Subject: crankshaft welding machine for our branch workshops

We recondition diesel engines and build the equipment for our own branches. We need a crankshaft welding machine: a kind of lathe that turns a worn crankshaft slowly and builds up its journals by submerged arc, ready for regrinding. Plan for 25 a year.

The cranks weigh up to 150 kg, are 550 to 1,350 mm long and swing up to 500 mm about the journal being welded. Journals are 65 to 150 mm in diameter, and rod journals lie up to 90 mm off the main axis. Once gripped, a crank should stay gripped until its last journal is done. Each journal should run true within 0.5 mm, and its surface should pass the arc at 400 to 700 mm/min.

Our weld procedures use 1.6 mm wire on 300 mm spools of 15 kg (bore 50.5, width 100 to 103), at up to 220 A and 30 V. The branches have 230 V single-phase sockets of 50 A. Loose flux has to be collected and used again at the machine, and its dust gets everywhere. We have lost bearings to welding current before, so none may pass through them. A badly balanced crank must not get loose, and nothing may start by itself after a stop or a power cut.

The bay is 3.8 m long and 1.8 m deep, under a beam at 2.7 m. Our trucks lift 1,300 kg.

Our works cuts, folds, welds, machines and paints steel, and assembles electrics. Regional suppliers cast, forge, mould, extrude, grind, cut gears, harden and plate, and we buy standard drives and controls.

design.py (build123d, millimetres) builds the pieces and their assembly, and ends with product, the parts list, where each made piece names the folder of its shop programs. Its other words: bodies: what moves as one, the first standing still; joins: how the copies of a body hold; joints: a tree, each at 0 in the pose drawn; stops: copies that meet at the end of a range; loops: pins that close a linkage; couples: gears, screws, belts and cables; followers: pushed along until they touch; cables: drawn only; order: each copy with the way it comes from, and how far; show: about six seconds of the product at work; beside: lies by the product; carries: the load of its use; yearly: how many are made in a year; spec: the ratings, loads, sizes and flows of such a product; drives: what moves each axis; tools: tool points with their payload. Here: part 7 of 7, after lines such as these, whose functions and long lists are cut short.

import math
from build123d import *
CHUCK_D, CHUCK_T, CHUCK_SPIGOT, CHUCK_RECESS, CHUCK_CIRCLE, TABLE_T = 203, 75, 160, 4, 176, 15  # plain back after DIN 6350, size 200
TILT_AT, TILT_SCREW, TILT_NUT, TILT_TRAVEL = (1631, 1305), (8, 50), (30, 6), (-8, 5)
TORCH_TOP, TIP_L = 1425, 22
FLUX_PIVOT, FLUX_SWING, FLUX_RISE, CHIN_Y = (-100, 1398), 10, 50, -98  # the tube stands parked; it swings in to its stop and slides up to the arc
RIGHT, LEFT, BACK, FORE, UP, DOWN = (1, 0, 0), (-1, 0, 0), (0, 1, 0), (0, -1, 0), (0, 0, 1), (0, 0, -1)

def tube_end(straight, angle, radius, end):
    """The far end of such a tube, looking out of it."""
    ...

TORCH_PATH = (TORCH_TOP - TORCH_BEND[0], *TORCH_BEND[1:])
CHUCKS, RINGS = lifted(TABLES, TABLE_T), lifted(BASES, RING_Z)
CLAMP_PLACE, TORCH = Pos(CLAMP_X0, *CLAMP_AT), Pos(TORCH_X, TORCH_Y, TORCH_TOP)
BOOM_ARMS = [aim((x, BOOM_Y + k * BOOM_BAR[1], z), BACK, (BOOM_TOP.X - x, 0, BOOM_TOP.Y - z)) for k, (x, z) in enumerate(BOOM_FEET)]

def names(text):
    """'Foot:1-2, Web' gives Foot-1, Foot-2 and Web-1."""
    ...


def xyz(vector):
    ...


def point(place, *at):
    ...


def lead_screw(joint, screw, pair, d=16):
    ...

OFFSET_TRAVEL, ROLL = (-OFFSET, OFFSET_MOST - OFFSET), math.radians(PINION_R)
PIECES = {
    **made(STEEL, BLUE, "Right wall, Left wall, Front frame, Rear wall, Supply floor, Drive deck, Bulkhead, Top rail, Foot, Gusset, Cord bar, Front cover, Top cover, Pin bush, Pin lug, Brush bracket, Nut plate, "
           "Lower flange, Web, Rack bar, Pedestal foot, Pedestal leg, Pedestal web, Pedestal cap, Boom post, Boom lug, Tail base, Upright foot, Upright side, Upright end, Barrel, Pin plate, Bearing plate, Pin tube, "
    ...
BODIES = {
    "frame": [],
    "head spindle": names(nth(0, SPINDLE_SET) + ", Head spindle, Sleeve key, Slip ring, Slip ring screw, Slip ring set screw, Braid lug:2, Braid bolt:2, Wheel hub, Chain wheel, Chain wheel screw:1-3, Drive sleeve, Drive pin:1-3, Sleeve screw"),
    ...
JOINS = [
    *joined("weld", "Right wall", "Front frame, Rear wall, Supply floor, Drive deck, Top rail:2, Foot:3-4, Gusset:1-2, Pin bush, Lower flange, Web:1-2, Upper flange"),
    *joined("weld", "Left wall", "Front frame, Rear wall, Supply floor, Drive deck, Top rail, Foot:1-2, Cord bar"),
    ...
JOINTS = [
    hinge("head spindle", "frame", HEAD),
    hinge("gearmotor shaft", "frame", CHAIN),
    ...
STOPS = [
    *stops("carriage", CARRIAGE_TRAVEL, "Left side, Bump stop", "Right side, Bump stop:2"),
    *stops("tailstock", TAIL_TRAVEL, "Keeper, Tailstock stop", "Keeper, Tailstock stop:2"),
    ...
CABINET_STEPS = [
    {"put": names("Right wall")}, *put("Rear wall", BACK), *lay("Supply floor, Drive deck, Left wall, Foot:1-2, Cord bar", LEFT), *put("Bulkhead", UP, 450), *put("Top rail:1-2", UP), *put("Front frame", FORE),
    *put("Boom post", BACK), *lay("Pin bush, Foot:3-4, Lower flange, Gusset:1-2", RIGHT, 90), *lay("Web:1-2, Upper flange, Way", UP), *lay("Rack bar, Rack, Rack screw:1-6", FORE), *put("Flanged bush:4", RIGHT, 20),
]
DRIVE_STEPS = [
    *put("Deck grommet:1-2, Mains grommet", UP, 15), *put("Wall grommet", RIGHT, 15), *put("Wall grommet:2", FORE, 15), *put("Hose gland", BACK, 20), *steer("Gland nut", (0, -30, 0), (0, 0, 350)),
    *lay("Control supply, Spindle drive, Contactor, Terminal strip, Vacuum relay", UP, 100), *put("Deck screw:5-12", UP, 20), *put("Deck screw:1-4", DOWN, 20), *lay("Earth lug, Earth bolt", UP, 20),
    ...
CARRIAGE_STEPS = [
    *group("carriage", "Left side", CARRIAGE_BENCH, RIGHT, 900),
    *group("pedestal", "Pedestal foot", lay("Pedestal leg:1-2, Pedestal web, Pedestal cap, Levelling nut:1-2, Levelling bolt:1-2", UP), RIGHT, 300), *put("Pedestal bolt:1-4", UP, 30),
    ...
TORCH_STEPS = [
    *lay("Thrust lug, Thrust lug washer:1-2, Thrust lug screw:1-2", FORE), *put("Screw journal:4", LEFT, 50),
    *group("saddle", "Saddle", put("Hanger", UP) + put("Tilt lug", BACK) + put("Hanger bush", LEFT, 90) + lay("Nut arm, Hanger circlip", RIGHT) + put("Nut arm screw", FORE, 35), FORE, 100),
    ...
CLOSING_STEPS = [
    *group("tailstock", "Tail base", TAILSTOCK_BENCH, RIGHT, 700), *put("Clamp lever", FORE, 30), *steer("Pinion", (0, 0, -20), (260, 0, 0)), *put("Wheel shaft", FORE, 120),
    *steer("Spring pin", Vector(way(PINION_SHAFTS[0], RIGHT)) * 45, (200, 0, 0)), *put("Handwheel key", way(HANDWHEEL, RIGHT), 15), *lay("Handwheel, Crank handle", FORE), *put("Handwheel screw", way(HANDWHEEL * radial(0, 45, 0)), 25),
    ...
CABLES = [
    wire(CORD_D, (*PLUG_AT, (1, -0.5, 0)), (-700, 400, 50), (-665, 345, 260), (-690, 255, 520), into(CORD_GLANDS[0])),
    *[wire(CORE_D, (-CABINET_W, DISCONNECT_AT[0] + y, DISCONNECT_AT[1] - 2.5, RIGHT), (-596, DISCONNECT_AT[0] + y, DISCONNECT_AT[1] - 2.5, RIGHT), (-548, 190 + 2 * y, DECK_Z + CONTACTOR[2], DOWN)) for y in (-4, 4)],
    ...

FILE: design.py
product = {
    "name": "Crankshaft welding machine",
    "yearly": 25,
    "pieces": PIECES,
    "bodies": BODIES,
    "joins": JOINS,
    "joints": JOINTS,
    "stops": STOPS,
    "loops": [{"between": ["boom elbow", "carriage"], "at": point(BOOM_ARMS[1], 0, 0, 0), "axis": xyz(BACK)}],
    "couples": [
        {"follows": "gearmotor shaft", "drive": "head spindle", "between": names("Small sprocket, Chain wheel"), "belt": "Chain-1"},
        {"follows": "traverse shaft", "drive": "carriage", "ratio": 1 / ROLL, "between": names("Pinion:2, Rack")},
        {"follows": "tailstock", "drive": "handwheel", "ratio": ROLL, "between": names("Rack, Pinion")},
        lead_screw("head offset", "head offset screw", "Offset nut, Offset screw"),
        lead_screw("tail offset", "tail offset screw", "Offset nut:2, Offset screw:2"),
        lead_screw("weight", "weight screw", "Counterweight, Weight screw"),
        lead_screw("cross slide", "cross screw", "Nut arm, Cross screw"),
        *[lead_screw("tilt shoe", "tilt nuts", f"Tilt screw, Tilt nut:{k}", TILT_SCREW[0]) for k in (1, 2)],
    ],
    "followers": [
        {"joint": "torch tilt", "between": names("Tilt shoe, Column front"), "toward": 1},
        *[{"joint": f"ball {k}", "between": names(f"Plunger ball:{k}, {track}"), "toward": -1} for k, track in enumerate(("Head pin", "Tail pin"), 1)],
    ],
    "drives": [
        {"joint": "head spindle", "by": names("Spindle gearmotor, Gearmotor shaft"), "rated": 225, "peak": 300, "speed": 48, "brake": True},
        {"joint": "carriage", "by": names("Traverse gearmotor, Traverse output"), "rated": 560, "peak": 600, "speed": 1, "brake": False},  # the clutch slips at the peak
        {"joint": "wire feed", "by": names("Feed head, Feed roll"), "rated": 2.3, "peak": 4, "speed": 790, "brake": False},
    ],
    "tools": [
        {"on": "Contact tip-1", "at": point(TORCH * tube_end(*TORCH_PATH), 0, 0, TIP_L), "payload_kg": 0},
        {"on": "Chuck-1", "at": point(CHUCKS[0], 0, 0, CHUCK_T), "payload_kg": 150},
    ],
    "cables": CABLES,
    "order": CABINET_STEPS + DRIVE_STEPS + CARRIAGE_STEPS + TORCH_STEPS + CLOSING_STEPS,
    "show": [
        {"move": {"carriage": -900, "torch lift": 60}, "seconds": 1.3},
        {"move": {"handwheel": -700, "head spindle": -90}, "seconds": 0.9},
        {"move": {"torch lift": -20, "cross screw": 3600, "tilt nuts": 720, "flux swing": FLUX_SWING, "flux tube": 45, "flux valve": -90}, "seconds": 0.8},
        {"move": {"head spindle": -810, "tail spindle": -720, "carriage": -912, "wire feed": 7200, "spool": 1070}, "seconds": 3, "steady": True},
    ],
    "beside": names("Vacuum stand"),  # it is anchored to the floor by itself, and hose and cord tie it to the machine
    "carries": [{"on": names("Chuck:1-2"), "newtons": 1500}],
    "spec": {"grams": 1100000, "volts": 230, "watts": 9300},
}
